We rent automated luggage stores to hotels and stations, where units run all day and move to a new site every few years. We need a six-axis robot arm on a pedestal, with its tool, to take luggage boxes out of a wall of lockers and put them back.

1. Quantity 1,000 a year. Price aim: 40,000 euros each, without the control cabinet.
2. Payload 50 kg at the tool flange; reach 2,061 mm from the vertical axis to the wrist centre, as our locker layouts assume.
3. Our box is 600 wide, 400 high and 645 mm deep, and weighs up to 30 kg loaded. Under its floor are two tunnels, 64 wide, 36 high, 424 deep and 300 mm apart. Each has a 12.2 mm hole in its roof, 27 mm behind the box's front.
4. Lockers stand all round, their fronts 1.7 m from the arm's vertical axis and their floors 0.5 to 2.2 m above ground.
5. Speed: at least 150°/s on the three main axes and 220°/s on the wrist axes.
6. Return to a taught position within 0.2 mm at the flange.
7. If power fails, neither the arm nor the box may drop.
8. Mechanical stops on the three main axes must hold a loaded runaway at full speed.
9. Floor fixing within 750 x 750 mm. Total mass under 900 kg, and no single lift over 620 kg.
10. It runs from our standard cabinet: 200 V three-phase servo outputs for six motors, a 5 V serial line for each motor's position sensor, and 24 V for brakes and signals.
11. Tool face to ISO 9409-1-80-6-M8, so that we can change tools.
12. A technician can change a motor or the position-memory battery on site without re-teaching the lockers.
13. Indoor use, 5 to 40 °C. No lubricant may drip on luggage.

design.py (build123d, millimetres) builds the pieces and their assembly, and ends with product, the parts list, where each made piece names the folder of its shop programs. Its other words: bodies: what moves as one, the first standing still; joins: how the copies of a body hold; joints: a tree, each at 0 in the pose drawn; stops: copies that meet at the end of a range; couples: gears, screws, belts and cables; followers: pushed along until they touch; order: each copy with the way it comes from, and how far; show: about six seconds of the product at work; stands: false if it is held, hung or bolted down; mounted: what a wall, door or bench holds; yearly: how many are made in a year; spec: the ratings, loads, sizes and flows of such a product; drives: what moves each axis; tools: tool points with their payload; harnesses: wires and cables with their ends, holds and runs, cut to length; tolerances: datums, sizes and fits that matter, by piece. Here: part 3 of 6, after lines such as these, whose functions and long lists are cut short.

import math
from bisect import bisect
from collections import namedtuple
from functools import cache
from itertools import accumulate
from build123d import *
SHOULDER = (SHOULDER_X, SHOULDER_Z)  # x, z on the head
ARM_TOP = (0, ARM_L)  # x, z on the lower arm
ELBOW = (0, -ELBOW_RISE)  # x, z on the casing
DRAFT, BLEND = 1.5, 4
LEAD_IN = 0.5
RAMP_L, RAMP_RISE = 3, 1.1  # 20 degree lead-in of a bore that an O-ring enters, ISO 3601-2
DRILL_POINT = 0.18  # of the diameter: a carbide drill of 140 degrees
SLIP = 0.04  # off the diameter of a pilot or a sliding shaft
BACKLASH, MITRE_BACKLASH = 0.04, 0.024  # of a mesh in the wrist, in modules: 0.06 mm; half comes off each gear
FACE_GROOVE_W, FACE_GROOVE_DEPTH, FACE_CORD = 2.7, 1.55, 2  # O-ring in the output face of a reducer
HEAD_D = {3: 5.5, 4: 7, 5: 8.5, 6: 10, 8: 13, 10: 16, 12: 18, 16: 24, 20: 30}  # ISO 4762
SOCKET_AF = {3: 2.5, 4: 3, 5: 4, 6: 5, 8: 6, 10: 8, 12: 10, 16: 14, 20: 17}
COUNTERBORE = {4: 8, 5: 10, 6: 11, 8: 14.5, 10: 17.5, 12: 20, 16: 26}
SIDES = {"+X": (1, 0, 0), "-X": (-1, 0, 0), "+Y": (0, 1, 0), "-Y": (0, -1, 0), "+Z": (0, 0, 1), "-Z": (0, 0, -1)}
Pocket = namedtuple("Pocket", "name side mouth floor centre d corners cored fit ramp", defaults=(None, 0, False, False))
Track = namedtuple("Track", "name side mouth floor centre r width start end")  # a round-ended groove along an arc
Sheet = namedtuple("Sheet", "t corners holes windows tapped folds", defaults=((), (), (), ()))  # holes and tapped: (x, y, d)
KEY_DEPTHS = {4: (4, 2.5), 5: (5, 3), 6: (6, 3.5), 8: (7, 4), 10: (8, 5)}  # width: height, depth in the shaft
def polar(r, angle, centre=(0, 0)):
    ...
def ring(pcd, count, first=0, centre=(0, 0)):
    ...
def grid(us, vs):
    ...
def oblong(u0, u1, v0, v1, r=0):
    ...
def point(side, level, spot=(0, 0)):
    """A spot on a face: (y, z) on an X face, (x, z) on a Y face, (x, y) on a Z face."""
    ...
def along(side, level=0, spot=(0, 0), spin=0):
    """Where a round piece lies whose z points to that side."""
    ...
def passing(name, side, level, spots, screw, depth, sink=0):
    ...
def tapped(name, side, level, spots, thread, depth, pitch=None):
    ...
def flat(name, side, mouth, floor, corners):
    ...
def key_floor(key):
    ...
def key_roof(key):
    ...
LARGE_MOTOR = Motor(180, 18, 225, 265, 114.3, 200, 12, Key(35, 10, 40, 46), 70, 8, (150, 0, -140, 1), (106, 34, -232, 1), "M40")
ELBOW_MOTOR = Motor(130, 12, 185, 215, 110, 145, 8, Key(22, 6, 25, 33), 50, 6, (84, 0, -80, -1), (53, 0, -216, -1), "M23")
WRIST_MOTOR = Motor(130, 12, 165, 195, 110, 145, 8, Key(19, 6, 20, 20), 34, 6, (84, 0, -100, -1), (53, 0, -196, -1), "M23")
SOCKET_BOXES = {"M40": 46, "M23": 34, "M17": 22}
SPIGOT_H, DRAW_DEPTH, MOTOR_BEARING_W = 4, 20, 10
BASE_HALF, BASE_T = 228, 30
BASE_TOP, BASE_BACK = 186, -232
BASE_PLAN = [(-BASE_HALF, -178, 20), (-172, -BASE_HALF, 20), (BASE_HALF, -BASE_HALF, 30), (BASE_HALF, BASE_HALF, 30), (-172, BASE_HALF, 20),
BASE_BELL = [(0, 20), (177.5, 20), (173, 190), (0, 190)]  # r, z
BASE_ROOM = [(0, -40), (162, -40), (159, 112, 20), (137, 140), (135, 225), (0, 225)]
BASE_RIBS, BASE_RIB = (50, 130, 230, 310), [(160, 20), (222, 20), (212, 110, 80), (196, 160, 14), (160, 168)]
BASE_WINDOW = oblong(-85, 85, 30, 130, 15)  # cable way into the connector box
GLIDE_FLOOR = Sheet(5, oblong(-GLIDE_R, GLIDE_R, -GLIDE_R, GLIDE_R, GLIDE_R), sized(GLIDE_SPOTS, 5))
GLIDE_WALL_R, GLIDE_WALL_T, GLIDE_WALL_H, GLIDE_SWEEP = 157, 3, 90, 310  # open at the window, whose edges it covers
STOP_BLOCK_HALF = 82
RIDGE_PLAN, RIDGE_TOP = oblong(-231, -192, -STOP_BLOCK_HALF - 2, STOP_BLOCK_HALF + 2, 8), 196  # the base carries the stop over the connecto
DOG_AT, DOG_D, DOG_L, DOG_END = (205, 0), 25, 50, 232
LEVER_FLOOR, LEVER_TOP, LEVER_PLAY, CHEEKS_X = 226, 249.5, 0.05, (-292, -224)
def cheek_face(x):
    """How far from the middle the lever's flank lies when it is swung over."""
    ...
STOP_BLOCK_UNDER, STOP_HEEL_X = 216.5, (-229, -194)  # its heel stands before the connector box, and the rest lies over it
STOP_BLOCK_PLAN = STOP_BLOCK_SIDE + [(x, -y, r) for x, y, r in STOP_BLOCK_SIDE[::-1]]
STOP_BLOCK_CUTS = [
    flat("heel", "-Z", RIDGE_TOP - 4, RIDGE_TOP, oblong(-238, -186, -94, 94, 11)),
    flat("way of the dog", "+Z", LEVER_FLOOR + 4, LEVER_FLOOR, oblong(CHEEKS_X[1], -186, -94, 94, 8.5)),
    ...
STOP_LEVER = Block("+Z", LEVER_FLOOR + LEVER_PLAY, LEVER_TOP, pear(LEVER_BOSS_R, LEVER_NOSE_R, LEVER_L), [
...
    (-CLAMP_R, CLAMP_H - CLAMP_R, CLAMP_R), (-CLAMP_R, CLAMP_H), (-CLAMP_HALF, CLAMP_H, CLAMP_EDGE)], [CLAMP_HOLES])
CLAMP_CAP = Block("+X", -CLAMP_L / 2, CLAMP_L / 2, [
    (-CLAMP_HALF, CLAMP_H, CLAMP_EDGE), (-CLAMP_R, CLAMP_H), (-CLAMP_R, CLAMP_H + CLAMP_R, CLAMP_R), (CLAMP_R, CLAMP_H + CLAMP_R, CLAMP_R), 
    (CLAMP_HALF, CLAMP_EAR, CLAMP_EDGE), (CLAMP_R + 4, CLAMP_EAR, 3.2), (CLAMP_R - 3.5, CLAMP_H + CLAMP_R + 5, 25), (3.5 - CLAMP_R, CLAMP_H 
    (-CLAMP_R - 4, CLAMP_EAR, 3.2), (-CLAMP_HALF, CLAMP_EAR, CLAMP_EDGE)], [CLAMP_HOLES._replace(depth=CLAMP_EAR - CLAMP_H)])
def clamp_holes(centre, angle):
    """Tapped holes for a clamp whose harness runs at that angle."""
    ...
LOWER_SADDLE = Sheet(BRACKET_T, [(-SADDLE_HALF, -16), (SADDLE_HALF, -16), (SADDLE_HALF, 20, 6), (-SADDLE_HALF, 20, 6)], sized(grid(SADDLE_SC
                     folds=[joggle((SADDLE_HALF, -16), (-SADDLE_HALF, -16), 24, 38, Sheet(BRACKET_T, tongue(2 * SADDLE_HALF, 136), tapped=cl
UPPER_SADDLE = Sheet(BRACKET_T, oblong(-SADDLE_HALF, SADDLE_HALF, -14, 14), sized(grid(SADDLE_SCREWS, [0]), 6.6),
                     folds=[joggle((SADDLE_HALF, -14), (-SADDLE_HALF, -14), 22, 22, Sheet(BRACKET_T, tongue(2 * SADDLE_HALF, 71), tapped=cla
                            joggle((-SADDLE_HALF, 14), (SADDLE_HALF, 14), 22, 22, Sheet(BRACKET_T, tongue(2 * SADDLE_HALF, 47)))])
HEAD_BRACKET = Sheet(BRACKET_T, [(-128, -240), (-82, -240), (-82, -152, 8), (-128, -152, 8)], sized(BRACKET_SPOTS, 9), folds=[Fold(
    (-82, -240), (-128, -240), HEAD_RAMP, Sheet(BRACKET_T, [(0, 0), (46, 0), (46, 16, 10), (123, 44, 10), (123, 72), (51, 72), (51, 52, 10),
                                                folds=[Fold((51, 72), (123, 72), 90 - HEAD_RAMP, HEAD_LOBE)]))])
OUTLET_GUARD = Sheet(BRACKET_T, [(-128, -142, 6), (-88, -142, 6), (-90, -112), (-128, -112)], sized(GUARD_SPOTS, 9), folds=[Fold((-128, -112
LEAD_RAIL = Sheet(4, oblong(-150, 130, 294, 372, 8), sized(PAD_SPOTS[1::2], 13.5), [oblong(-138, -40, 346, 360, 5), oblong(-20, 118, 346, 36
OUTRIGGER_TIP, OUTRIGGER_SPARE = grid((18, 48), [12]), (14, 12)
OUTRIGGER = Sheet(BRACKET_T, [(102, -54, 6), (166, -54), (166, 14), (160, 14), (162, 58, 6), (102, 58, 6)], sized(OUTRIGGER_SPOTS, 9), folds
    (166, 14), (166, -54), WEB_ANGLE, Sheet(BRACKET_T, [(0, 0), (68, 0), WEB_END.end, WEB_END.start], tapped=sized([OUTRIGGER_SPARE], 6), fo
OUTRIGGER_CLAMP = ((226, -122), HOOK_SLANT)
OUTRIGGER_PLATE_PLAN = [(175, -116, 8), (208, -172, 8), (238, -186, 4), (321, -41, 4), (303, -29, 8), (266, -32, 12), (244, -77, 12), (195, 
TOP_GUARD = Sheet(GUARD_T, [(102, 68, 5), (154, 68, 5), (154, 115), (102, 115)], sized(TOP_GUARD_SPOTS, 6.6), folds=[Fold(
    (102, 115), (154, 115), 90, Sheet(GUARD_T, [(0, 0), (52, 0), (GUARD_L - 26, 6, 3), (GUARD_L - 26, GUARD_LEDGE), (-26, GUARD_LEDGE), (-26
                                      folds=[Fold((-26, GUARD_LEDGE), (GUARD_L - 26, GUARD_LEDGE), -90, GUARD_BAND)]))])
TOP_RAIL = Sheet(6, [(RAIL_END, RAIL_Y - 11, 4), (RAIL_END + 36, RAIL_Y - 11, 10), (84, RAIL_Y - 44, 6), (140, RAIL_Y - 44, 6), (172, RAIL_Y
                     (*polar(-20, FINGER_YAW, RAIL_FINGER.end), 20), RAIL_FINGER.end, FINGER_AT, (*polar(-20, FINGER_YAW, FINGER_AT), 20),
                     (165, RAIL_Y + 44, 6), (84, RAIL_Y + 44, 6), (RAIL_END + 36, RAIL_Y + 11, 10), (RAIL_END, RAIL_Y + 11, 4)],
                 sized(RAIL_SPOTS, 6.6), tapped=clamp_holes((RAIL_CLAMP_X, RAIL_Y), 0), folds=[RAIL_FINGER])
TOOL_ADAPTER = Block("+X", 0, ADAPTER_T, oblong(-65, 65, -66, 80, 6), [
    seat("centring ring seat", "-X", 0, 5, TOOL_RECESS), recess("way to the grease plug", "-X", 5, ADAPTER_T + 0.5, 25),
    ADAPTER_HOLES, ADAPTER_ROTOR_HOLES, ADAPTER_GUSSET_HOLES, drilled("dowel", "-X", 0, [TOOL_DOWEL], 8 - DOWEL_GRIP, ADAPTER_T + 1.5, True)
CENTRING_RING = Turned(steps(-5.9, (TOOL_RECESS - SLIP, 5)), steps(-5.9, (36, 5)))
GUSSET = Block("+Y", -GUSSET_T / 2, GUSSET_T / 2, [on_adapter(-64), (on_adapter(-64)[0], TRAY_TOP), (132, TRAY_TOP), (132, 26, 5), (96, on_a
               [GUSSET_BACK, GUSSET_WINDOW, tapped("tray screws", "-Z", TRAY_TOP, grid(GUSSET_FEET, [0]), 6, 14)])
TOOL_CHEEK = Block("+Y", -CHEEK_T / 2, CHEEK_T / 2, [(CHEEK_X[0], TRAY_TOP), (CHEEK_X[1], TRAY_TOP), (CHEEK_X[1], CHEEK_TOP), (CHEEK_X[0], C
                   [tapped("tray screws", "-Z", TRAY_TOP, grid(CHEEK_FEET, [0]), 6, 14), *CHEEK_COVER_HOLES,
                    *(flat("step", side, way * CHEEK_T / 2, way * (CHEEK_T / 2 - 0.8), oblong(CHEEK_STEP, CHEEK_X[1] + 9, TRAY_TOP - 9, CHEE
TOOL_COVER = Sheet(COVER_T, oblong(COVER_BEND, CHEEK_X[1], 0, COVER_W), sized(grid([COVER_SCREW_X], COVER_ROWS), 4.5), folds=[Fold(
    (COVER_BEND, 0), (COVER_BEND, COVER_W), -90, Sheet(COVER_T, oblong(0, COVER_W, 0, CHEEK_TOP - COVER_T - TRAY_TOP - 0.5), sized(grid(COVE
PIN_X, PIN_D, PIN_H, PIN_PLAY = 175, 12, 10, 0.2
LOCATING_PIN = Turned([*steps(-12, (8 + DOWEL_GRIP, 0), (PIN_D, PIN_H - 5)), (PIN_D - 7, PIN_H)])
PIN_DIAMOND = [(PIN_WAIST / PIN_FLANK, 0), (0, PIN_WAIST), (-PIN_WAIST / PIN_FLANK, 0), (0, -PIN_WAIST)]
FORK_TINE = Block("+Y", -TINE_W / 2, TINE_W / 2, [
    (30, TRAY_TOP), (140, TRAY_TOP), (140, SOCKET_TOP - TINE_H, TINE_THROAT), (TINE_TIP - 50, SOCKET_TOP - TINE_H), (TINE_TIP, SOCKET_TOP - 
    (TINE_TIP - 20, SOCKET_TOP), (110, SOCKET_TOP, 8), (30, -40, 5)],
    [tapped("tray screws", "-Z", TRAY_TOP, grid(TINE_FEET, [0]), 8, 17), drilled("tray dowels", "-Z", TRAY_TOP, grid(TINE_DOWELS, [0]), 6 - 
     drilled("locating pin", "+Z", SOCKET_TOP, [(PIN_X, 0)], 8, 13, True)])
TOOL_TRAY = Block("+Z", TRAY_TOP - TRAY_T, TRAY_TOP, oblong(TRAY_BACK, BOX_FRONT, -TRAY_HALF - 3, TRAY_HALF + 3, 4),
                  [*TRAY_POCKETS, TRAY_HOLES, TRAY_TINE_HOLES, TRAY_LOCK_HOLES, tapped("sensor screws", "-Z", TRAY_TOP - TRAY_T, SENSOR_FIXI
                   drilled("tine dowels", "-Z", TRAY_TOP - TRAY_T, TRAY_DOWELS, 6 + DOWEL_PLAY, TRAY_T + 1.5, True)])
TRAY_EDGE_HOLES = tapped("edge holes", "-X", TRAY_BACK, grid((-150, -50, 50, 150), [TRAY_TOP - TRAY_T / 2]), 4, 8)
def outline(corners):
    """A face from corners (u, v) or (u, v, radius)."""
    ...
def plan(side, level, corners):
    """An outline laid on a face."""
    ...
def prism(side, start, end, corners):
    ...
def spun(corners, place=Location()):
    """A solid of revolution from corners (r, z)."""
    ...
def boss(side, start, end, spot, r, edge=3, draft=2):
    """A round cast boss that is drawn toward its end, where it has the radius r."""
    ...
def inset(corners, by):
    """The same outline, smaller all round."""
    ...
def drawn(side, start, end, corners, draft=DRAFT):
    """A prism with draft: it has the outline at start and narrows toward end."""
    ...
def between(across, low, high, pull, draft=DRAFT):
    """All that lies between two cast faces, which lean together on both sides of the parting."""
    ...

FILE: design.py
def cutters(cut):
    """What a hole pattern, a pocket or a track takes away."""
    if isinstance(cut, Track):
        def at(radius, angle, beyond=0):
            return point(cut.side, cut.floor, polar(beyond * cut.width / 2, angle + 90, polar(radius, angle, cut.centre)))

        walls = (cut.r - cut.width / 2, cut.r + cut.width / 2)
        sides = [Edge.make_three_point_arc(*(at(radius, angle) for angle in (cut.start, (cut.start + cut.end) / 2, cut.end))) for radius in walls]
        ends = [Edge.make_three_point_arc(at(walls[0], angle), at(cut.r, angle, beyond), at(walls[1], angle)) for angle, beyond in ((cut.start, -1), (cut.end, 1))]
        return [Solid.extrude(Face(Wire(sides + ends)), point(cut.side, cut.mouth - cut.floor))]
    if isinstance(cut, Pocket):
        if cut.corners:
            return [prism(cut.side, cut.mouth, cut.floor, cut.corners)]
        r, depth = cut.d / 2, abs(cut.mouth - cut.floor)
        length, rise = (RAMP_L, RAMP_RISE) if cut.ramp else (LEAD_IN, LEAD_IN)
        mouth = [(r, depth - length), (r + rise, depth)] if cut.fit else [(r, depth)]
        return [spun([(0, 0), (r, 0), *mouth, (0, depth)], along(cut.side, cut.floor, cut.centre))]
    wide, deep = (COUNTERBORE[cut.screw], cut.sink) if cut.sink else (cut.thread, cut.thread_depth)
    mouth = [(cut.d / 2, -deep), (wide / 2, -deep), (wide / 2, 6)] if wide else [(cut.d / 2, 6)]
    hole = spun([(0, -cut.depth - DRILL_POINT * cut.d), (cut.d / 2, -cut.depth), *mouth, (0, 6)])
    return [Plane(spot, z_dir=cut.out).location * hole for spot in cut.spots]


def machine(*cuts):
    """Takes faces, seats and holes out of the part that is being built."""
    for cut in cuts:
        add(cutters(cut), mode=Mode.SUBTRACT)


def half_section(shape):
    """(r, z) corners of a turned piece, with a lead-in on every square outside corner."""
    inside = shape.inside or [(0, shape.outside[0][1]), (0, shape.outside[-1][1])]
    if inside[-1][1] < shape.outside[-1][1]:
        inside = [*inside, (0, inside[-1][1]), (0, shape.outside[-1][1])]
    corners = [Vector(d / 2, z) for d, z in [*shape.outside, *inside[::-1]]]
    points = []
    for before, corner, after in zip([corners[-1], *corners], corners, [*corners[1:], corners[0]]):
        come, go = corner - before, after - corner
        if corner.X > 4.5 and come.cross(go).Z > 0 and abs(come.dot(go)) < 1e-6 and min(come.length, go.length) > 2.5 * LEAD_IN:
            points += [corner - come.normalized() * LEAD_IN, corner + go.normalized() * LEAD_IN]
        else:
            points.append(corner)
    return [(round(p.X, 4), round(p.Y, 4)) for p in points]


def turn(shape):
    """Revolves a turned piece's section and sinks its grooves."""
    revolve(Plane.XZ * outline(half_section(shape)), Axis.Z)
    for root, start, end in shape.grooves:
        revolve(Plane.XZ * outline(oblong(root / 2, root / 2 + 4, start, end)), Axis.Z, mode=Mode.SUBTRACT)
    for root, start, end in shape.reliefs:
        revolve(Plane.XZ * outline(oblong(0, root / 2, start, end)), Axis.Z, mode=Mode.SUBTRACT)


def flank(module, teeth, dedendum, backlash):
    """Root, foot, pitch point and top of one involute flank of the gap that lies on +x."""
    pitch_r, pressure = module * teeth / 2, math.radians(20)
    base_r, root_r = pitch_r * math.cos(pressure), pitch_r - dedendum * module

    def at(r):
        roll = math.acos(min(base_r / r, 1))
        return polar(r, math.degrees((math.pi + backlash) * module / (4 * pitch_r) + math.tan(roll) - roll - math.tan(pressure) + pressure))

    return [at(r) for r in (root_r, max(base_r, root_r), pitch_r, pitch_r + 1.2 * module)]


def tooth_gap(module, teeth, dedendum, backlash):
    root, foot, middle, top = flank(module, teeth, dedendum, backlash)
    edges = [Edge.make_line((x, -y), (x, y)) for x, y in (root, top)]
    for side in (1, -1):
        points = [(x, side * y) for x, y in (root, foot, middle, top)]
        edges += [Edge.make_three_point_arc(*points[1:])] + ([Edge.make_line(*points[:2])] if root != foot else [])
    return Face(Wire(edges))


def cut_teeth(gear):
    """Spur teeth, one of them on +x."""
    gap = Solid.extrude(Pos(0, 0, gear.start) * tooth_gap(gear.module, gear.teeth, 1.25, gear.backlash), (0, 0, gear.end - gear.start))
    with PolarLocations(0, gear.teeth, 180 / gear.teeth):
        add(gap, mode=Mode.SUBTRACT)


def cut_mitre_teeth(gear):
    """Straight bevel teeth, one of them on +x: the back cone's gap, run toward the apex."""
    cone = gear.module * gear.teeth / math.sqrt(2)
    ends = [Plane((0, 0, share * cone * math.sqrt(2)), x_dir=(1, 0, -1), z_dir=(1, 0, 1))
            * tooth_gap(share * gear.module, gear.teeth * math.sqrt(2), MITRE_DEDENDUM, MITRE_BACKLASH).outer_wire() for share in (0.55, 1.2)]
    with PolarLocations(0, gear.teeth, 180 / gear.teeth):
        add(Solid.make_loft(ends, True), mode=Mode.SUBTRACT)


def key_seat(key):
    """The pocket for a key in its shaft."""
    return flat("key seat", "+X", key.shaft / 2 + 0.5, key_floor(key), oblong(-key.width / 2, key.width / 2, key.middle - key.length / 2, key.middle + key.length / 2, key.width / 2))


def bore_span(shape, key):
    """Where a hub's keyway begins and ends."""
    start, end = (z for d, z in shape.inside if abs(d - key.shaft) < 0.1)
    for _, near, far in shape.reliefs:
        start, end = (far, end) if near == start else (start, near)
    return start, end


def cut_keyway(shape, key):
    add(prism("+Z", *bore_span(shape, key), oblong(0, key_roof(key), -key.width / 2, key.width / 2)), mode=Mode.SUBTRACT)


def bend_radius(t):
    return t if t < 6 else 2 * t


def bend_place(t, fold):
    """The start of a fold's edge, with x along it, and the height of the bend's axis."""
    edge = Pos(*fold.start) * Rot(0, 0, math.degrees(math.atan2(fold.end[1] - fold.start[1], fold.end[0] - fold.start[0])))
    return edge, t + bend_radius(t) if fold.angle > 0 else -bend_radius(t)


def flap_place(sheet, *which):
    """Where a flap lies, down the folds named by their numbers."""
    place = Location()
    for k in which:
        edge, height = bend_place(sheet.t, sheet.folds[k])
        place, sheet = place * edge * Pos(0, 0, height) * Rot(sheet.folds[k].angle, 0, 0) * Pos(0, 0, -height), sheet.folds[k].flap
    return place


def fold_up(sheet, place=Location()):
    """Adds a sheet with its holes, then each bend and the flap beyond it."""
    with BuildSketch(mode=Mode.PRIVATE) as blank:
        add(outline(sheet.corners))
        for window in sheet.windows:
            add(outline(window), mode=Mode.SUBTRACT)
        for x, y, d in [*sheet.holes, *sheet.tapped]:
            with Locations((x, y)):
                Circle(d / 2, mode=Mode.SUBTRACT)
    extrude(place * blank.sketch, sheet.t, Plane(place).z_dir)
    for k, fold in enumerate(sheet.folds):
        edge, height = bend_place(sheet.t, fold)
        cross_section = Plane.XZ * outline(oblong(0, math.dist(fold.start, fold.end), 0, sheet.t))
        add(place * edge * Solid.revolve(cross_section, abs(fold.angle), Axis((0, 0, height), (fold.angle, 0, 0))))
        fold_up(fold.flap, place * flap_place(sheet, k))


def section(x, y0, y1, z0, z1, n, mid, slope, side):
    """The outline across X at x: y0 to y1 wide at height mid, z0 to z1 high. n: 2 an ellipse, 3 full, 6 nearly square; (above, below) if they differ. Both halves lean in from mid by slope, the draft."""
    y, half, edges = (y0 + y1) / 2, (y1 - y0) / 2, []
    for high, power in zip((z1 - mid, z0 - mid), n if isinstance(n, tuple) else (n, n)):
        if abs(high) < 1e-6:
            edges.append(Edge.make_line((x, y1, mid), (x, y0, mid)))
            continue
        lean = min(slope * abs(high), 0.6 * half)
        turns = [k * math.pi / 400 for k in range(401)]
        rise = [abs(math.sin(t)) ** (2 / power) if 0 < k < 400 else 0 for k, t in enumerate(turns)]
        fine = [Vector(x, y + (half - lean * r) * math.copysign(abs(math.cos(t)) ** (2 / power), math.cos(t)), mid + high * r) for t, r in zip(turns, rise)]
        run = [0, *accumulate((b - a).length for a, b in zip(fine, fine[1:]))]
        spots = [(bisect(run, s := run[-1] * k / 12) - 1, s) for k in range(1, 12)]
        points = [fine[0], *(fine[i] + (fine[i + 1] - fine[i]) * ((s - run[i]) / (run[i + 1] - run[i])) for i, s in spots), fine[-1]]
        ways = [Vector(0, -lean, way * high).normalized() * (run[-1] / 12) for way in (1, -1)]
        edges.append(Edge.make_spline(points, ways, parameters=list(range(13)), scale=False))
    return Wire([edges[side < 0], Edge.make_line((x, y0, mid), (x, y1, mid))] if side else edges)


def rounded(s, depth, how):
    """Rows that close the end s over depth: a "dome", a barrel about "y" or "z" (which narrows at its tip, for draft), or "flat" with an edge of that radius."""
    x, y0, y1, z0, z1, n, mid = s
    y, out = (y0 + y1) / 2, []
    for f in (0.12, 0.2, 0.3, 0.4, 0.5, 0.6, 0.7, 0.8, 0.87, 0.93, 0.97, 0.99, 1):
        fy, fz = {"dome": (f, f), "y": (1, f), "z": (f, 1 - (1 - f) ** 4 * 1.3), "flat": (1, 1)}[how]
        edge = abs(depth) * (1 - f) * (how == "flat")
        out.append((x + depth * (1 - math.sqrt(1 - f * f)), y + (y0 - y) * fy + edge, y + (y1 - y) * fy - edge, mid + (z0 - mid) * fz + edge, mid + (z1 - mid) * fz - edge, n, mid))
    return out


def even(rows):
    """Rows at even steps, on curves that pass through the given ones and never overshoot them: a loft through uneven sections bulges."""
    flat = [(*r[:5], *(r[5] if isinstance(r[5], tuple) else (r[5], r[5])), r[6]) for r in rows]
    steps = [math.hypot(b[0] - a[0], max(abs(v - u) for u, v in zip(a[1:5], b[1:5]))) for a, b in zip(flat, flat[1:])]
    rates = [[(v - u) / h for u, v in zip(a, b)] for a, b, h in zip(flat, flat[1:], steps)]
    slopes = [rates[0], *([2 * p * q / (p + q) if p * q > 0 else 0 for p, q in zip(a, b)] for a, b in zip(rates, rates[1:])), rates[-1]]
    out, count = [], min(max(round(sum(steps) / 15), 20), 40)
    for i in range(count):
        s, k = i * sum(steps) / (count - 1), 0
        while k < len(steps) - 1 and s > steps[k]:
            s, k = s - steps[k], k + 1
        t, h = s / steps[k], steps[k]
        r = [(1 + 2 * t) * (1 - t) ** 2 * a + t * (1 - t) ** 2 * h * p + t * t * (3 - 2 * t) * b + t * t * (t - 1) * h * q for a, b, p, q in zip(flat[k], flat[k + 1], slopes[k], slopes[k + 1])]
        out.append((*r[:5], (r[5], r[6]), r[7]))
    return out


def laid(rows, wall, start, end, past):
    rows = [(*r[:5], r[5] if len(r) > 5 else 2.5, r[6] if len(r) > 6 else (r[3] + r[4]) / 2) for r in rows]
    if wall:
        slope = lambda k, i: (rows[min(k + 1, len(rows) - 1)][i] - rows[max(k - 1, 0)][i]) / (rows[min(k + 1, len(rows) - 1)][0] - rows[max(k - 1, 0)][0])
        rows = [(r[0], *(r[i] + wall * math.hypot(1, slope(k, i)) * (1 if i % 2 else -1) for i in range(1, 5)), *r[5:]) for k, r in enumerate(rows)]
    for way, how in ((1, start), (-1, end)):
        first, rest = (rows[0], rows[1:]) if way > 0 else (rows[-1], rows[-2::-1])
        first = (first[0] + way * (wall if how else -past * bool(wall)), *first[1:])
        rows = ((rounded(first, way * max(how[0] - wall, 1), how[1]) if how else [first]) + rest)[::way]
    return even(rows)


def body(rows, wall=0.0, start=None, end=None, side=0, past=1.0, draft=1.5, at=Plane.XY):
    """A smooth solid along X through rows (x, y0, y1, z0, z1, n, mid); n and mid may be left off; mid = z0 (a flat bottom) is for solid bodies with square or dome ends only.
    start, end: (depth, "dome", "y", "z" or "flat") closes that end inside the first or last x, round or with an edge radius, and the next row lies further in than depth; None cuts it square and leaves it open.
    With wall: the room inside, which runs past an open end. side: 1 or -1 gives only what lies above or below mid; a room then reaches 1 past it, so that a half shell is the one less the other. at: where X, Y and Z lie."""
    rows = [(*r[:6], r[6] - side * bool(wall)) for r in laid(rows, wall, start, end, past)]
    near = [(rows[max(k - 1, 0)], rows[min(k + 1, len(rows) - 1)]) for k in range(len(rows))]
    steep = [min(math.hypot(1, max(abs(b[1] - a[1]), abs(b[2] - a[2])) / (b[0] - a[0])), 4) for a, b in near]
    return Solid.make_loft([at * section(*r, math.tan(math.radians(draft)) * s, side) for r, s in zip(rows, steep)])


# ---------------------------------------------------------------- castings: the outside as cast, the cored room, then the machining


@cache
def base_outside():
    with BuildPart() as rib:
        extrude(Plane.XZ * outline(BASE_RIB), 12, both=True)
        add(between("Y", -11, 11, "Z"), mode=Mode.INTERSECT)
        fillet(rib.edges().filter_by(lambda edge: abs(edge.center().Y) > 3 and edge.center().X > 165 and edge.center().Z > BASE_T), 5)
    with BuildPart() as duct:
        add(drawn("+Z", -3, 171, oblong(BASE_BACK - 5.2, -90, -128, 128, 8), 1.1))
        fillet(duct.edges().group_by(Axis.Z)[-1], 5)
    with BuildPart() as base:
        add(drawn("+Z", -3, BASE_T + 2, BASE_PLAN))
        revolve(Plane.XZ * outline(BASE_BELL), Axis.Z)
        fillet(base.edges(Select.NEW), 2 * BLEND)
        add([Rot(0, 0, angle) * rib.part for angle in BASE_RIBS])
        fillet(base.edges(Select.NEW), BLEND)
        add(duct.part)
        add(drawn("+Z", 165, RIDGE_TOP + 4, RIDGE_PLAN))
    return base.part


@cache
def base_room():
    with BuildPart() as room:
        revolve(Plane.XZ * outline(BASE_ROOM), Axis.Z)
        extrude(plan("-X", -100, BASE_WINDOW), 160, (-1, 0, 0))
    return room.part


def make_base():
    with BuildPart() as base:
        add(base_outside())
        add(base_room(), mode=Mode.SUBTRACT)
        machine(*BASE_CUTS)
    return base.part

@cache
def stop_block_outside():
    with BuildPart() as block:
        add(drawn("+Z", STOP_BLOCK_UNDER, LEVER_FLOOR + 3, STOP_BLOCK_PLAN))
        add(drawn("-Z", STOP_BLOCK_UNDER, RIDGE_TOP - 3, oblong(*STOP_HEEL_X, -STOP_BLOCK_HALF, STOP_BLOCK_HALF, 6)))
        for side in (-1, 1):
            cheek = [*((x, side * (cheek_face(x) - 4), 2) for x in CHEEKS_X), *((x, side * STOP_BLOCK_HALF, 4) for x in CHEEKS_X[::-1])]
            add(drawn("+Z", LEVER_FLOOR + 3, LEVER_TOP, inset(cheek, 0.7)))
    return block.part


def make_stop_block():
    with BuildPart() as block:
        add(stop_block_outside())
        machine(*STOP_BLOCK_CUTS)
    return block.part


@cache
def head_outside():
    """Parted through axis 1, square to axis 2."""
    with BuildPart() as table:
        with BuildSketch(Plane.XY.offset(TABLE_Z[0])):
            for x, r in TABLE_ROUNDS:
                with Locations((x, 0)):
                    Circle(r)
        extrude(amount=TABLE_Z[1] - TABLE_Z[0] + 1)
        add(between("Z", TABLE_Z[0] + 1, TABLE_Z[1], "Y"), mode=Mode.INTERSECT)
        fillet(table.edges().filter_by(GeomType.LINE, reverse=True), BLEND)
    with BuildPart() as deck:
        extrude(plan("+Z", DECK_Z[0] - 1, oblong(-PAD_X, PAD_X, -186, 186)), 90, (0, 0, 1))
        for x in (-PAD_X, PAD_X):
            add(prism("+Z", DECK_Z[0] - 1, DECK_Z[0] + 89, oblong(x - PAD_W, x + PAD_W, -PAD_Y - 3, PAD_Y + 3)) & between("X", x - PAD_W / 2 - 6, x + PAD_W / 2 + 6, "Y"))
            fillet(deck.edges(Select.NEW).filter_by(Axis.Z), 3 * BLEND)
        add(between("Z", *DECK_Z, "Y"), mode=Mode.INTERSECT)
        split(bisect_by=Plane.XZ)
        fillet(deck.edges().filter_by(lambda edge: edge.center().Z > PAD_TOP and 1 < -edge.center().Y < PAD_Y), 1.5 * BLEND)
        mirror(about=Plane.XZ)
    with BuildPart() as shelf:
        add(drawn("-Y", 0, -70, STOP_SEAT))
        fillet(shelf.edges().group_by(Axis.Y)[0].filter_by(lambda edge: edge.center().X < -5), BLEND)
    with BuildPart() as head:
        add([table.part, deck.part])
        add(spun(GEAR_DOME) & between("Z", 270, GEAR_CASE_TOP, "Y"))
        add(prism("+Z", 280, TOWER_TOP + 10, TOWER_PLAN) & between("Z", 270, TOWER_TOP + 9, "Y"))
        add(spun([(0, -8), (UPRIGHT_R + 1.5, -8, 4), (UPRIGHT_R + 2, 0), (UPRIGHT_R, 3 - SHOULDER_FACE), (0, 3 - SHOULDER_FACE)], along("-Y", 0, SHOULDER)))
        add([shelf.part, drawn("-Y", 0, -DOG_D, DOG_BOSS), drawn("+Y", 0, DOG_D, DOG_BOSS)])
        add(body(FOOT_ROWS, draft=2, at=FOOT_PLANE))
    return head.part


@cache
def head_room():
    with BuildPart() as room:
        revolve(Plane.XZ * outline(GEAR_ROOM), Axis.Z)
        add(between("Z", 211, 390, "Y"), mode=Mode.INTERSECT)
        add([body(FOOT_ROOM, start=(8, "flat"), end=(8, "flat"), draft=2, at=FOOT_PLANE), prism("+X", 80, 170, FOOT_WINDOW)])
        add(spun([(0, PINION_FLOOR), (80, PINION_FLOOR, 8), (80, 382, 8), (0, 382)], Pos(*TURN_MOTOR_AT)))
        add(spun([(0, -40), (40, -40), (41, 19), (131, 20, 6), (133, 110), (0, 110)], along("-Y", 0, SHOULDER)))
    return room.part


def make_turning_head():
    with BuildPart() as head:
        add(head_outside())
        add(head_room(), mode=Mode.SUBTRACT)
        machine(*HEAD_CUTS)
    return head.part


@cache
def arm_outside():
    """Parted in the plane of both axes."""
    with BuildPart() as arm:
        add(body(ARM_ROWS, start=(SHOULDER_HUB_R, "y"), end=(30, "y"), at=ARM_PLANE))
        add(spun(oblong(0, SHOULDER_HUB_R - 8, 100, 150), along("-Y")) & between("Y", -200, -108.8, "X", 1.1))
        elbow_hub = [(0, 110), (ELBOW_HUB_R + 3, 110), (ELBOW_HUB_R + 3, 134), (ELBOW_HUB_R, 138), (ELBOW_HUB_R, 186, 6), (ELBOW_HUB_R - 12, 195), (0, 195)]
        add(spun(elbow_hub, along("-Y", 0, ARM_TOP)) & between("Y", -192.5, -114, "X"))
        add([boss("-Y", -170, RIM_FACE - 3, spot, 12, 0, 0) for spot in RIM_BOSSES])
        for z, y in ((LOWER_SADDLE_Z, LOWER_SADDLE_Y), (UPPER_SADDLE_Z, UPPER_SADDLE_Y)):
            add(prism("+Z", z - 16, z + 16, [(-62, y + 11), (-60, y - 2), (0, y - 4), (60, y - 2), (62, y + 11)]) & between("Z", z - 15, z + 15, "X"))
        add(drawn("-X", -60, SWITCH_PAD_X, oblong(-236, -176, 690, 730, 6)))
        add(drawn("+X", 60, 124, oblong(-215, -160, 160, 205, 6)))
    return arm.part


@cache
def arm_room():
    """One core: the beam's hollow, which opens into the dish at each hub."""
    with BuildPart() as room:
        add(body([(140, *ARM_ROWS[3][1:]), *ARM_ROWS[4:10], (745, *ARM_ROWS[10][1:])], ARM_WALL, (45, "dome"), (45, "dome"), at=ARM_PLANE))
        add(spun([(0, 3 - SHOULDER_WEB), (SHOULDER_DISH - 2, 3 - SHOULDER_WEB, 8), (SHOULDER_DISH + 7, 290), (0, 290)], along("-Y")))
        add(spun([(0, 3 - ELBOW_WEB), (ELBOW_DISH, 3 - ELBOW_WEB, 4), (ELBOW_DISH + 14, 290), (0, 290)], along("-Y", 0, ARM_TOP)))
        extrude(plan("+Z", 110, oblong(-45, 45, -206, -170, 15)), 90, (0, 0, 1))
        extrude(plan("+Z", 700, oblong(-36, 36, -228, -198, 14)), 90, (0, 0, 1))
        add(between("Y", -289, 0, "X"), mode=Mode.INTERSECT)
        add(spun(oblong(0, STOP_BOSS_R, 100, 250), along("-Y", 0, STOP_AT)), mode=Mode.SUBTRACT)  # a post from wall to wall for the stop pin
        add([Rot(0, -angle, 0) * drawn("-Y", SHOULDER_WEB, RIM_FACE + 10, RIM_RIB) for angle in RIM_ANGLES], mode=Mode.SUBTRACT)
    return room.part


def make_lower_arm():
    with BuildPart() as arm:
        add(arm_outside())
        add(arm_room(), mode=Mode.SUBTRACT)
        machine(*ARM_CUTS)
    return arm.part


@cache
def casing_outside():
    """Parted through axis 4, square to axis 3."""
    with BuildPart() as rib:
        add(prism("+X", NECK_RIB_X[0] - 7, NECK_RIB_X[1] + 7, NECK_RIB_FOOT))
        add(prism("+X", *NECK_RIB_X, NECK_RIB) & between("X", *NECK_RIB_X, "Y"))
        fillet(rib.edges(Select.NEW), 1.5 * BLEND)
    with BuildPart() as casing:
        extrude(plan("+X", PLATE_FACE - 10, GEARBOX_PLAN), 120, (1, 0, 0))
        add(between("X", PLATE_FACE - 7, GEARBOX_FRONT + 3, "Y"), mode=Mode.INTERSECT)
        add(drawn("-Y", 0, ELBOW_FACE + 1, HAUNCH) & prism("+X", 0, ROLL_FACE, HAUNCH_SECTION))
        add(spun([(0, 150), (64, 150), (NOSE_R, 170), (NOSE_R, 250), (0, 250)], along("+X")) & between("X", 100, ROLL_FACE + 5, "Y"))
        fillet(casing.edges(Select.NEW), 2 * BLEND)
        add(boss("-Y", -40, ELBOW_FACE - 10, EAR_BOSS, 16))
        fillet(casing.edges(Select.NEW), BLEND)
        add(boss("-Y", ELBOW_BACK + 3, ELBOW_FACE - 3, ELBOW, DRUM_R - 4, 3, DRAFT))
        add([drawn("-Y", ELBOW_BACK + 3, ELBOW_FACE + 1, DRUM_EAR), rib.part])
        add(prism("+X", NECK_BACK, GEARBOX_FRONT, NECK_BLEND) & between("X", NECK_BACK, GEARBOX_FRONT, "Y"))
        add(drawn("-Y", *ZERO_LUG_Y, ZERO_LUG))
        add(drawn("-Y", -60, TOP_GUARD_Y - 3, oblong(101, 155, 62, 112, 6)))
    return casing.part


@cache
def casing_room():
    with BuildPart() as pocket:
        add(drawn("-Y", ELBOW_BACK + 8, ELBOW_FACE + 10, EAR_POCKET))
        fillet(pocket.edges().group_by(Axis.Y)[0], 4)
    with BuildPart() as room:
        add(drawn("+X", 40, GEARBOX_FRONT - 16, inset(GEARBOX_ROOM, -1), 0.5))
        add(spun([(0, 140), (56, 140), (67, 176), (67, 280), (0, 280)], along("+X")))
        add(spun([(0, 10), (33, 10), (33, 46.5), (90, 47, 5), (92, 120), (0, 120)], along("-Y", 0, ELBOW)))
        add(pocket.part)
        add(between("X", -200, 279, "Y"), mode=Mode.INTERSECT)
    return room.part


def make_elbow_casing():
    with BuildPart() as casing:
        add(casing_outside())
        add(casing_room(), mode=Mode.SUBTRACT)
        machine(*CASING_CUTS)
    return casing.part


@cache
def forearm_outside():
    """Parted level, through its axis."""
    rear, front = ROLL_OUT - 6, FOREARM_END + 6
    with BuildPart() as forearm:
        revolve(outline([(rear - 4, 0), (rear - 4, FOREARM_BELL), (311, FOREARM_BELL, 3), *FOREARM_LINE, (835, 42), (835, 0)]), Axis.X)
        add(between("X", rear - 3, 900, "Z"), mode=Mode.INTERSECT)
        add(prism("+X", 815, front + 3, FOREARM_FLANGE) & between("X", FOREARM_END - FOREARM_FLANGE_T - 3, front + 2, "Z"))
        rib = prism("-Y", -7, 7, [(305, 50), (305, 88), (322, 86, 10), (450, 52)]) & between("Y", -6.5, 6.5, "Z")
        side_rib = [drawn("+Z", 0, way * 5, [(305, 50), (305, 88), (322, 86, 10), (450, 53), (450, 50)], 8) for way in (1, -1)]
        add([Rot(angle, 0, 0) * rib for angle in (0, 180)])
        fillet(forearm.edges(Select.NEW), BLEND / 2)
        add([Rot(angle, 0, 0) * half for angle in (0, 180) for half in side_rib])
    return forearm.part


@cache
def forearm_room():
    with BuildPart() as room:
        revolve(outline(FOREARM_CORE), Axis.X)
        add(between("X", 251, 894, "Z"), mode=Mode.INTERSECT)
    return room.part


def make_forearm():
    with BuildPart() as forearm:
        add(forearm_outside())
        add(forearm_room(), mode=Mode.SUBTRACT)
        back = FOREARM_END - FOREARM_FLANGE_T
        add(spun(oblong(FOREARM_NECK_D / 2, 80, back - 6, back), along("+X")), mode=Mode.SUBTRACT)  # face for the screw heads
        add(spun(oblong((WRIST_PILOT - SLIP) / 2, 80, FOREARM_END, FOREARM_END + 10), along("+X")), mode=Mode.SUBTRACT)  # leaves the spigot
        machine(*FOREARM_CUTS)
    return forearm.part


@cache
def housing_outside():
    """Parted in the plane of axes 4 and 5; the fork's gap is still partly filled."""
    with BuildPart() as cheek:
        extrude(plan("+Y", 30, cheek_outline(0)), FAR_FACE - 24, (0, 1, 0))
        add(between("Y", 20, FAR_FACE + 4.5, "Z"), mode=Mode.INTERSECT)
    with BuildPart() as housing:
        add([body(ROOT_ROWS), cheek.part])
        add(spun([(0, 30), (NEAR_R, 30), (NEAR_R, 60), (0, 60)], along("-Y")) & between("Y", NEAR_FACE - 4.5, 0, "Z"))
        add(between("X", WRIST_BACK - 4, 200, "Z"), mode=Mode.INTERSECT)
    return housing.part


@cache
def housing_room():
    with BuildPart() as room:
        extrude(plan("+Y", NEAR_INSIDE, FORK_GAP), FAR_INSIDE - NEAR_INSIDE, (0, 1, 0))
        add(spun(oblong(0, 69, 20, 90), along("-Y")))
        add(spun([(0, -40.5), (37.5, -40.5, 2), (37.5, 24, 3), (18, 25), (18, 56), (0, 56)], along("+Y", 0, ROOT)))
        add(spun(oblong(0, PINION_WAY / 2 - 3, 10, 95), along("-X", ROOT[0])))
        add(between("X", -226, 200, "Z") & between("Y", -89, 100, "Z"), mode=Mode.INTERSECT)
    return room.part


def make_wrist_housing():
    with BuildPart() as housing:
        add(housing_outside())
        add(housing_room(), mode=Mode.SUBTRACT)
        machine(*HOUSING_CUTS)
    return housing.part


@cache
def tilt_outside():
    """Parted in the plane of axes 5 and 6."""
    with BuildPart() as tilt:
        add(spun([(0, -40), (BARREL_R, -40), (BARREL_R, -8, 10), (48, 14, 10), (46, 48), (0, 48)], along("+Y")) & between("Y", BARREL_Y[0] - 4, BARREL_Y[1] + 4, "Z"))
        add(body(NECK_ROWS))
        add(spun([(0, 88), (28, 88), (36, 99.5), (CUP_R, 105, 4), (CUP_R, 130), (0, 130)], along("+X")) & between("X", 0, TWIST_FACE + 4, "Z"))
        add([drawn("+Z", 0, way * 12, TORQUE_PAD) for way in (1, -1)])
    return tilt.part


@cache
def tilt_room():
    with BuildPart() as room:
        add(spun([(0, -65), (20, -65), (20, -24), (30, -20, 4), (30, 22, 4), (25, 26), (25, 72), (0, 72)], along("+Y")))
        add(spun(oblong(0, 17, 0, 155), along("+X")))
        add(between("X", -100, 154, "Z") & between("Y", -64, 71, "Z"), mode=Mode.INTERSECT)
    return room.part


def make_tilting_body():
    with BuildPart() as tilt:
        add(tilt_outside())
        add(tilt_room(), mode=Mode.SUBTRACT)
        machine(*TILT_CUTS)
    return tilt.part


@cache
def gear_cover_outside():
    with BuildPart() as cover:
        loft([plan("+Y", FAR_FACE - 2, cheek_outline(-1)), plan("+Y", FAR_FACE + GEAR_COVER_T, cheek_outline(-0.4))], ruled=True)
    return cover.part


def make_gear_cover():
    with BuildPart() as cover:
        add(gear_cover_outside())
        machine(*GEAR_COVER_CUTS)
    return cover.part


# ---------------------------------------------------------------- turned pieces and gears


def make_cable_tube():
    with BuildPart() as tube:
        turn(CABLE_TUBE)
        machine(TUBE_HOLES)
    return tube.part


def make_centre_gear():
    with BuildPart() as gear:
        turn(CENTRE_GEAR)
        machine(CENTRE_HOLES)
        cut_teeth(CENTRE_TEETH)
    return gear.part


def keyed_spur(shape, teeth, key):
    with BuildPart() as gear:
        turn(shape)
        cut_keyway(shape, key)
        cut_teeth(teeth)
    return gear.part


def make_turn_pinion():
    return keyed_spur(TURN_PINION, TURN_TEETH, LARGE_MOTOR.key)


def make_roll_motor_pinion():
    return keyed_spur(PINIONS["Roll"], PINION_TEETH["Roll"], WRIST_MOTOR.key)


def make_bend_motor_pinion():
    return keyed_spur(PINIONS["Bend"], PINION_TEETH["Bend"], WRIST_MOTOR.key)


def make_twist_motor_pinion():
    return keyed_spur(PINIONS["Twist"], PINION_TEETH["Twist"], WRIST_MOTOR.key)


def make_bend_wheel():
    return keyed_spur(BEND_WHEEL, WHEEL_TEETH["Bend"], TUBE_KEYS[0])


def make_twist_wheel():
    return keyed_spur(TWIST_WHEEL, WHEEL_TEETH["Twist"], SHAFT_KEYS[0])


def make_twist_gear():
    return keyed_spur(TWIST_GEAR, CHEEK_TEETH, SLEEVE_KEY)


def make_bend_gear():
    return keyed_spur(BEND_GEAR, CHEEK_TEETH, CROSS_KEYS[1])


def make_roll_wheel():
    with BuildPart() as wheel:
        turn(ROLL_WHEEL)
        machine(ROLL_WHEEL_HOLES)
        cut_teeth(WHEEL_TEETH["Roll"])
    return wheel.part


def make_idler_gear():
    with BuildPart() as gear:
        turn(IDLER_GEAR)
        cut_teeth(CHEEK_TEETH)
    return gear.part


def input_shaft(shape, motor, key):
    with BuildPart() as shaft:
        turn(shape)
        cut_keyway(shape, motor.key)
        machine(key_seat(key))
    return shaft.part


def make_shoulder_input_shaft():
    return input_shaft(SHOULDER_INPUT, LARGE_MOTOR, SHOULDER_KEY)


def make_elbow_input_shaft():
    return input_shaft(ELBOW_INPUT, ELBOW_MOTOR, ELBOW_KEY)


def motor_adapter(adapter):
    with BuildPart() as plate:
        turn(adapter.shape)
        machine(*adapter_holes(adapter))
    return plate.part


def make_shoulder_adapter():
    return motor_adapter(SHOULDER_ADAPTER)


def make_elbow_adapter():
    return motor_adapter(ELBOW_ADAPTER)


def keyed_mitre(shape, teeth, key):
    with BuildPart() as gear:
        turn(shape)
        cut_keyway(shape, key)
        cut_mitre_teeth(teeth)
    return gear.part


def make_bend_pinion():
    return keyed_mitre(BEND_PINION, LARGE_MITRE, TUBE_KEYS[1])


def make_bend_mitre_gear():
    return keyed_mitre(BEND_MITRE, LARGE_MITRE, CROSS_KEYS[0])


def make_twist_pinion():
    return keyed_mitre(TWIST_PINION, SMALL_MITRE, SHAFT_KEYS[1])


def mitre_on_shank(shape, key):
    with BuildPart() as gear:
        turn(shape)
        machine(key_seat(key))
        cut_mitre_teeth(SMALL_MITRE)
    return gear.part


def make_twist_sleeve_gear():
    return mitre_on_shank(TWIST_SLEEVE, SLEEVE_KEY)


def make_flange_pinion():
    return mitre_on_shank(FLANGE_PINION, FLANGE_KEY)


def turned_piece(shape, *cuts):
    with BuildPart() as piece:
        turn(shape)
        machine(*cuts)
    return piece.part


def make_twist_shaft():
    return turned_piece(TWIST_SHAFT, *map(key_seat, SHAFT_KEYS))


def make_bend_tube():
    with BuildPart() as tube:
        revolve(Plane.XZ * outline([(d / 2, z) for d, z in BEND_TUBE.outside + BEND_TUBE.inside[::-1]]), Axis.Z)
        machine(*map(key_seat, TUBE_KEYS))
    return tube.part


def make_bearing_retainer():
    return turned_piece(RETAINER)


def make_stop_pivot():
    return turned_piece(STOP_PIVOT)


def make_stop_pin():
    return turned_piece(STOP_PIN, STOP_PIN_THREAD)


def make_locating_pin():
    return turned_piece(LOCATING_PIN)


def make_diamond_pin():
    with BuildPart() as pin:
        turn(LOCATING_PIN)
        with BuildSketch():
            Circle(PIN_D)
            add(outline(PIN_DIAMOND), mode=Mode.SUBTRACT)
        extrude(amount=PIN_H, mode=Mode.SUBTRACT)
    return pin.part


def make_cross_shaft():
    return turned_piece(CROSS_SHAFT, *map(key_seat, CROSS_KEYS))


def make_bend_shaft():
    return turned_piece(BEND_SHAFT, *map(key_seat, BEND_KEYS))


def make_idler_pin():
    return turned_piece(IDLER_PIN)


def make_idler_spacer():
    return turned_piece(IDLER_SPACER)


def make_pinion_spacer():
    return turned_piece(PINION_SPACER)

def make_trunnion():
    return turned_piece(TRUNNION, TRUNNION_HOLES, TRUNNION_JACKS)


def make_round_cover():
    return turned_piece(ROUND_COVER, *ROUND_COVER_HOLES)


def make_bend_cap():
    return turned_piece(BEND_CAP, BEND_CAP_HOLES, BEND_CAP_PORT)


def make_root_cap():
    return turned_piece(ROOT_CAP, ROOT_CAP_HOLES)


def make_tool_flange():
    return turned_piece(TOOL_FLANGE, *TOOL_FLANGE_HOLES, *TOOL_FLANGE_PINS)


def make_centring_ring():
    return turned_piece(CENTRING_RING)


# ---------------------------------------------------------------- milled pieces


def milled_piece(block, *cuts):
    with BuildPart() as piece:
        extrude(plan(block.side, block.start, block.corners), block.end - block.start, SIDES[block.side])
        machine(*block.cuts, *cuts)
    return piece.part


def make_motor_plate():
    return milled_piece(MOTOR_PLATE, PLATE_EDGE_HOLES)


def make_stop_lever():
    return milled_piece(STOP_LEVER)


def make_elbow_stop():
    return milled_piece(ELBOW_STOP)


def make_elbow_buffer():
    return milled_piece(ELBOW_BUFFER)


def make_clamp_foot():
    return milled_piece(CLAMP_FOOT)


def make_clamp_cap():
    return milled_piece(CLAMP_CAP)


def make_tool_adapter():
    return milled_piece(TOOL_ADAPTER)


def make_gusset():
    return milled_piece(GUSSET)


def make_tool_cheek():
    return milled_piece(TOOL_CHEEK)


def make_fork_tine():
    return milled_piece(FORK_TINE)


def make_tool_tray():
    return milled_piece(TOOL_TRAY, TRAY_EDGE_HOLES)


# ---------------------------------------------------------------- sheet and plate


def sheet_piece(sheet, *cuts):
    with BuildPart() as piece:
        fold_up(sheet)
        machine(*cuts)
    return piece.part


def make_pedestal_top():
    return sheet_piece(PEDESTAL_TOP, *PEDESTAL_TOP_CUTS)


def make_pedestal_foot():
    return sheet_piece(PEDESTAL_FOOT, ANCHOR_HOLES)


def make_pedestal_shell():
    return sheet_piece(PEDESTAL_SHELL)


def make_glide_floor():
    return sheet_piece(GLIDE_FLOOR)


def make_glide_wall():
    with BuildPart() as wall:
        revolve(plan("+X", 0, oblong(GLIDE_WALL_R - GLIDE_WALL_T, GLIDE_WALL_R, 0, GLIDE_WALL_H)), -Axis.Z, GLIDE_SWEEP)
    return wall.part


def make_box_wrap():
    return sheet_piece(BOX_WRAP)


def make_box_floor():
    return sheet_piece(BOX_FLOOR)


def make_box_wall():
    return sheet_piece(BOX_WALL)


def make_cable_tongue():
    return sheet_piece(CABLE_TONGUE)


def make_box_frame():
    return sheet_piece(BOX_FRAME)


def make_connector_panel():
    return sheet_piece(CONNECTOR_PANEL)


def make_blank_plate():
    return sheet_piece(BLANK_PLATE)


def make_battery_plate():
    return sheet_piece(BATTERY_PLATE)


def make_lower_saddle():
    return sheet_piece(LOWER_SADDLE)


def make_upper_saddle():
    return sheet_piece(UPPER_SADDLE)


def make_head_bracket():
    return sheet_piece(HEAD_BRACKET)


def make_outlet_guard():
    return sheet_piece(OUTLET_GUARD)


def make_lead_rail():
    return sheet_piece(LEAD_RAIL)


def make_outrigger():
    return sheet_piece(OUTRIGGER)


def make_top_guard():
    return sheet_piece(TOP_GUARD)


def make_top_rail():
    return sheet_piece(TOP_RAIL)


def make_tool_cover():
    return sheet_piece(TOOL_COVER)


def outrigger_plate():
    """The end plate, with its holes over those in the outrigger's hook."""
    spots = [(flap_place(OUTRIGGER, 0, 0, 0) * Pos(*spot)).position for spot in OUTRIGGER_TIP]
    return Sheet(BRACKET_T, OUTRIGGER_PLATE_PLAN, [(spot.X, spot.Y, 5.5) for spot in spots], tapped=clamp_holes(*OUTRIGGER_CLAMP))


def make_outrigger_plate():
    return sheet_piece(outrigger_plate())


def make_battery_board():
    with BuildPart() as board:
        with BuildSketch():
            Rectangle(BOARD_W, BOARD_H)
            with Locations(*BOARD_HOLES):
                Circle(1.6, mode=Mode.SUBTRACT)
        extrude(amount=BOARD_T)
    return board.part


# ---------------------------------------------------------------- bought units


def motor_section(motor, shrink=0):
    """A motor's square body, with its corners cut back for the screws."""
    half, corner = motor.square / 2 - 1 - shrink, motor.pcd / math.sqrt(8) - HEAD_D[motor.screw] / 2 - 1 - shrink
    quarter = [(half, corner - 9, 2), (corner + 7, corner - 3), (corner - 3, corner + 7), (corner - 9, half, 2)]
    return [(*polar(math.hypot(x, y), math.degrees(math.atan2(y, x)) + 90 * k), *r) for k in range(4) for x, y, *r in quarter]


def motor_socket(socket, root, size):
    """An angled socket on a motor: its box and its round collar."""
    x, y, z, way = socket
    add(prism("+Z", z - way * 9, z - way * (8 + size), oblong(root, x + size / 2, y - size / 2, y + size / 2, 4)))
    with Locations((x, y, z - way * 5)):
        Cylinder(size / 2 - 2, 10)


def stator_length(motor):
    return round(0.68 * motor.body)


def make_motor_stator(motor):
    with BuildPart() as stator:
        with BuildSketch():
            Rectangle(motor.square, motor.square)
            Circle(motor.pcd / 2 + motor.screw, mode=Mode.INTERSECT)
        extrude(amount=-motor.plate)
        add(prism("+Z", -motor.plate, -stator_length(motor), motor_section(motor)))
        add(spun(oblong(0, (motor.spigot - SLIP) / 2, 0, SPIGOT_H)))
        motor_socket(motor.power, motor.square / 2 - 1.5, SOCKET_BOXES[motor.plug])
        add(spun(oblong(0, motor.key.shaft / 2 + 0.03, -motor.body, SPIGOT_H)), mode=Mode.SUBTRACT)
        add(spun(oblong(0, motor.square / 4 + 1, 14 - stator_length(motor), -motor.plate - 8)), mode=Mode.SUBTRACT)
        add([spun(oblong(0, motor.key.shaft + 0.03, z - 0.03, z + MOTOR_BEARING_W + 0.03)) for z in motor_bearing_levels(motor)], mode=Mode.SUBTRACT)
        machine(motor_holes(motor))
    return stator.part


def motor_bearing_levels(motor):
    return -MOTOR_BEARING_W - 2, 2 - stator_length(motor)


def make_motor_bearing(motor):
    return make_plain_ring(motor.key.shaft + 0.06, 2 * motor.key.shaft, MOTOR_BEARING_W)


def motor_holes(motor):
    return passing("screws", "-Z", -motor.plate, ring(motor.pcd, 4, 45), motor.screw, motor.plate)


def make_motor_rotor(motor):
    with BuildPart() as rotor:
        add(spun(oblong(0, motor.key.shaft / 2, 4 - motor.body, motor.shaft_l)))
        add(spun(oblong(0, motor.square / 4, 14.1 - stator_length(motor), -motor.plate - 8.1)))
        add(spun(oblong(0, motor.square / 4, -stator_length(motor) - 8, -stator_length(motor) - 2)))  # brake disc
        add(key_place(motor.key) * make_key(motor.key.width, motor.key.length))
        machine(tapped("draw screw", "+Z", motor.shaft_l, [(0, 0)], motor.draw, DRAW_DEPTH))
    return rotor.part


def make_motor_brake(motor):
    front = -stator_length(motor)
    with BuildPart() as brake:
        add(prism("+Z", front, -motor.body, motor_section(motor, 4)))
        add([prism("+Z", front - 3 - 8 * k, front - 7 - 8 * k, motor_section(motor, 1)) for k in range(4)])
        add(spun([(0, 2 - motor.body), (motor.key.shaft / 2 + 1, 2 - motor.body), (motor.key.shaft / 2 + 1, front - 9), (motor.square / 4 + 2, front - 9), (motor.square / 4 + 2, front), (0, front)]), mode=Mode.SUBTRACT)
    return brake.part


def make_motor_encoder(motor):
    with BuildPart() as encoder:
        add(boss("-Z", -motor.body, -motor.length, (0, 0), 22 + motor.square / 8))
        motor_socket(motor.signal, 20, SOCKET_BOXES["M17"])
    return encoder.part


def make_reducer_case(reducer):
    return turned_piece(reducer.case, *reducer.case_holes)


def make_reducer_output(reducer):
    with BuildPart() as output:
        turn(reducer.output)
        machine(*reducer.output_holes)
        if reducer.face_ring:
            r, face = (reducer.face_ring + FACE_CORD) / 2, reducer.output.outside[-1][1]
            revolve(Plane.XZ * outline(oblong(r - FACE_GROOVE_W / 2, r + FACE_GROOVE_W / 2, face - FACE_GROOVE_DEPTH, face)), Axis.Z, mode=Mode.SUBTRACT)
    return output.part


def make_reducer_input(reducer):
    with BuildPart() as hub:
        turn(reducer.input)
        machine(*reducer.input_holes)
        if reducer.key:
            cut_keyway(reducer.input, reducer.key)
    return hub.part


BEARING_SIZES = {"6001": (12, 28, 8), "6201": (12, 32, 10), "6902": (15, 28, 7), "6805": (25, 37, 7), "6005": (25, 47, 12), "6907": (35, 55, 10), "16009": SUPPORT_BEARING}


def raceway(size, outer, gap=0):
    """(r, z) corners of a ring's face toward the balls."""
    bore, outside, width = size
    r, sense = (outside / 2, -1) if outer else (bore / 2, 1)
    land = r + sense * (0.16 * (outside - bore) + gap)
    floor = land - sense * 0.05 * (outside - bore)
    return [(land, 0), (land, 0.28 * width), (floor, 0.4 * width), (floor, 0.6 * width), (land, 0.72 * width), (land, width)]


def make_bearing_ring(size, outer):
    r, width, corner = size[outer] / 2, size[2], 0.3
    heel = r - corner if outer else r + corner
    with BuildPart() as race:
        revolve(Plane.XZ * outline([(r, corner), (heel, 0), *raceway(size, outer), (heel, width), (r, width - corner)]), Axis.Z)
    return race.part


def make_ball_row(size):
    """Balls and cage, as the ring that they sweep."""
    corners = [(r, min(max(z, 0.4), size[2] - 0.4)) for r, z in raceway(size, False, 0.015) + raceway(size, True, 0.015)[::-1]]
    with BuildPart() as row:
        revolve(Plane.XZ * outline(corners), Axis.Z)
    return row.part


@cache
def make_screw(d, length):
    with BuildPart() as screw:
        revolve(Plane.XZ * outline([(0, -length), (d / 2 - 0.4, -length), (d / 2, 0.4 - length), (d / 2, 0), (HEAD_D[d] / 2, 0), (HEAD_D[d] / 2, 0.9 * d), (0.44 * HEAD_D[d], d), (0, d)]), Axis.Z)
        with BuildSketch(Plane.XY.offset(d)):
            RegularPolygon(SOCKET_AF[d] / 2, 6, major_radius=False)
        extrude(amount=-0.55 * d, mode=Mode.SUBTRACT)
    return screw.part


@cache
def make_key(width, length):
    with BuildPart() as key:
        extrude(plan("+X", 0, oblong(-width / 2, width / 2, -length / 2, length / 2, width / 2)), KEY_DEPTHS[width][0], (1, 0, 0))
    return key.part


def key_place(key):
    return Pos(key_floor(key), 0, key.middle)


def make_plain_ring(bore, outside, length):
    """Washers, spacers and, without a bore, dowels."""
    with BuildPart() as piece:
        revolve(Plane.XZ * outline(oblong(bore / 2, outside / 2, 0, length)), Axis.Z)
    return piece.part


def make_cable_bush():
    bore, seat_r = BUSH_BORE / 2, CABLE_TUBE.inside[0][0] / 2
    with BuildPart() as bush:
        revolve(Plane.XZ * outline([(bore, -BUSH_L, 1.5), (seat_r, -BUSH_L, 1), (seat_r, 0), (bore + BUSH_LIP, 0), (bore + BUSH_LIP, BUSH_LIP, 1), (bore, BUSH_LIP, BUSH_LIP - 1)]), Axis.Z)
    return bush.part


def make_draw_seal(thread, outside, t):
    return make_plain_ring(thread + 0.2, outside, t)


def make_circlip(size):
    r, offset = size.groove / 2, size.back / 5
    with BuildPart() as clip:
        with BuildSketch():
            with Locations((-offset, 0)):
                Circle(r + size.back - offset)
            with Locations(*grid([r + 0.4 * size.lug], (-0.8 * size.lug, 0.8 * size.lug))):
                Circle(size.lug / 2)
                Circle(size.lug / 4.4, mode=Mode.SUBTRACT)
            Circle(r, mode=Mode.SUBTRACT)
            with Locations((r, 0)):
                Rectangle(2 * size.lug, 2, mode=Mode.SUBTRACT)
        extrude(amount=size.t)
    return clip.part


def make_lip_seal(shaft, outside, width, grip=0):
    r, rim, wall = shaft / 2, (outside + grip) / 2, min((outside - shaft) / 8, 2)
    with BuildPart() as seal:
        revolve(Plane.XZ * outline([(r + 1.5, 0), (rim, 0), (rim, width), (rim - wall, width), (rim - wall, 2), (r + 1.5 + wall, 2), (r + 1.5 + wall, width - 1),
                                    (r + 1.5, width - 1), (r, width - 2.5), (r + 1.5, 2)]), Axis.Z)
    return seal.part


def make_o_ring(bore, cord):
    with BuildPart() as seal:
        Torus((bore + cord) / 2, cord / 2)
    return seal.part


def in_groove(groove):
    return Pos(0, 0, (groove[1] + groove[2]) / 2)


def make_grease_plug():
    with BuildPart() as plug:
        Cylinder(5, 8, align=(Align.CENTER, Align.CENTER, Align.MAX))
        with BuildSketch():
            RegularPolygon(2.5, 6, major_radius=False)
        extrude(amount=-4, mode=Mode.SUBTRACT)
    return plug.part


def make_stop_pad():
    return make_plain_ring(STOP_PAD_BORE, STOP_PAD_D, STOP_PAD_Y[1] - STOP_PAD_Y[0])


def make_drain_pipe():
    """Grease extension, M10 x 1 outside and inside."""
    with BuildPart() as pipe:
        with BuildSketch():
            RegularPolygon(6.5, 6, major_radius=False)
        extrude(amount=DRAIN_L)
        add(spun(oblong(0, 5, -8, 0)))
        add(spun([(0, -8), (3, -8), (3, DRAIN_L - 11), (5, DRAIN_L - 11), (5, DRAIN_L), (0, DRAIN_L)]), mode=Mode.SUBTRACT)
    return pipe.part
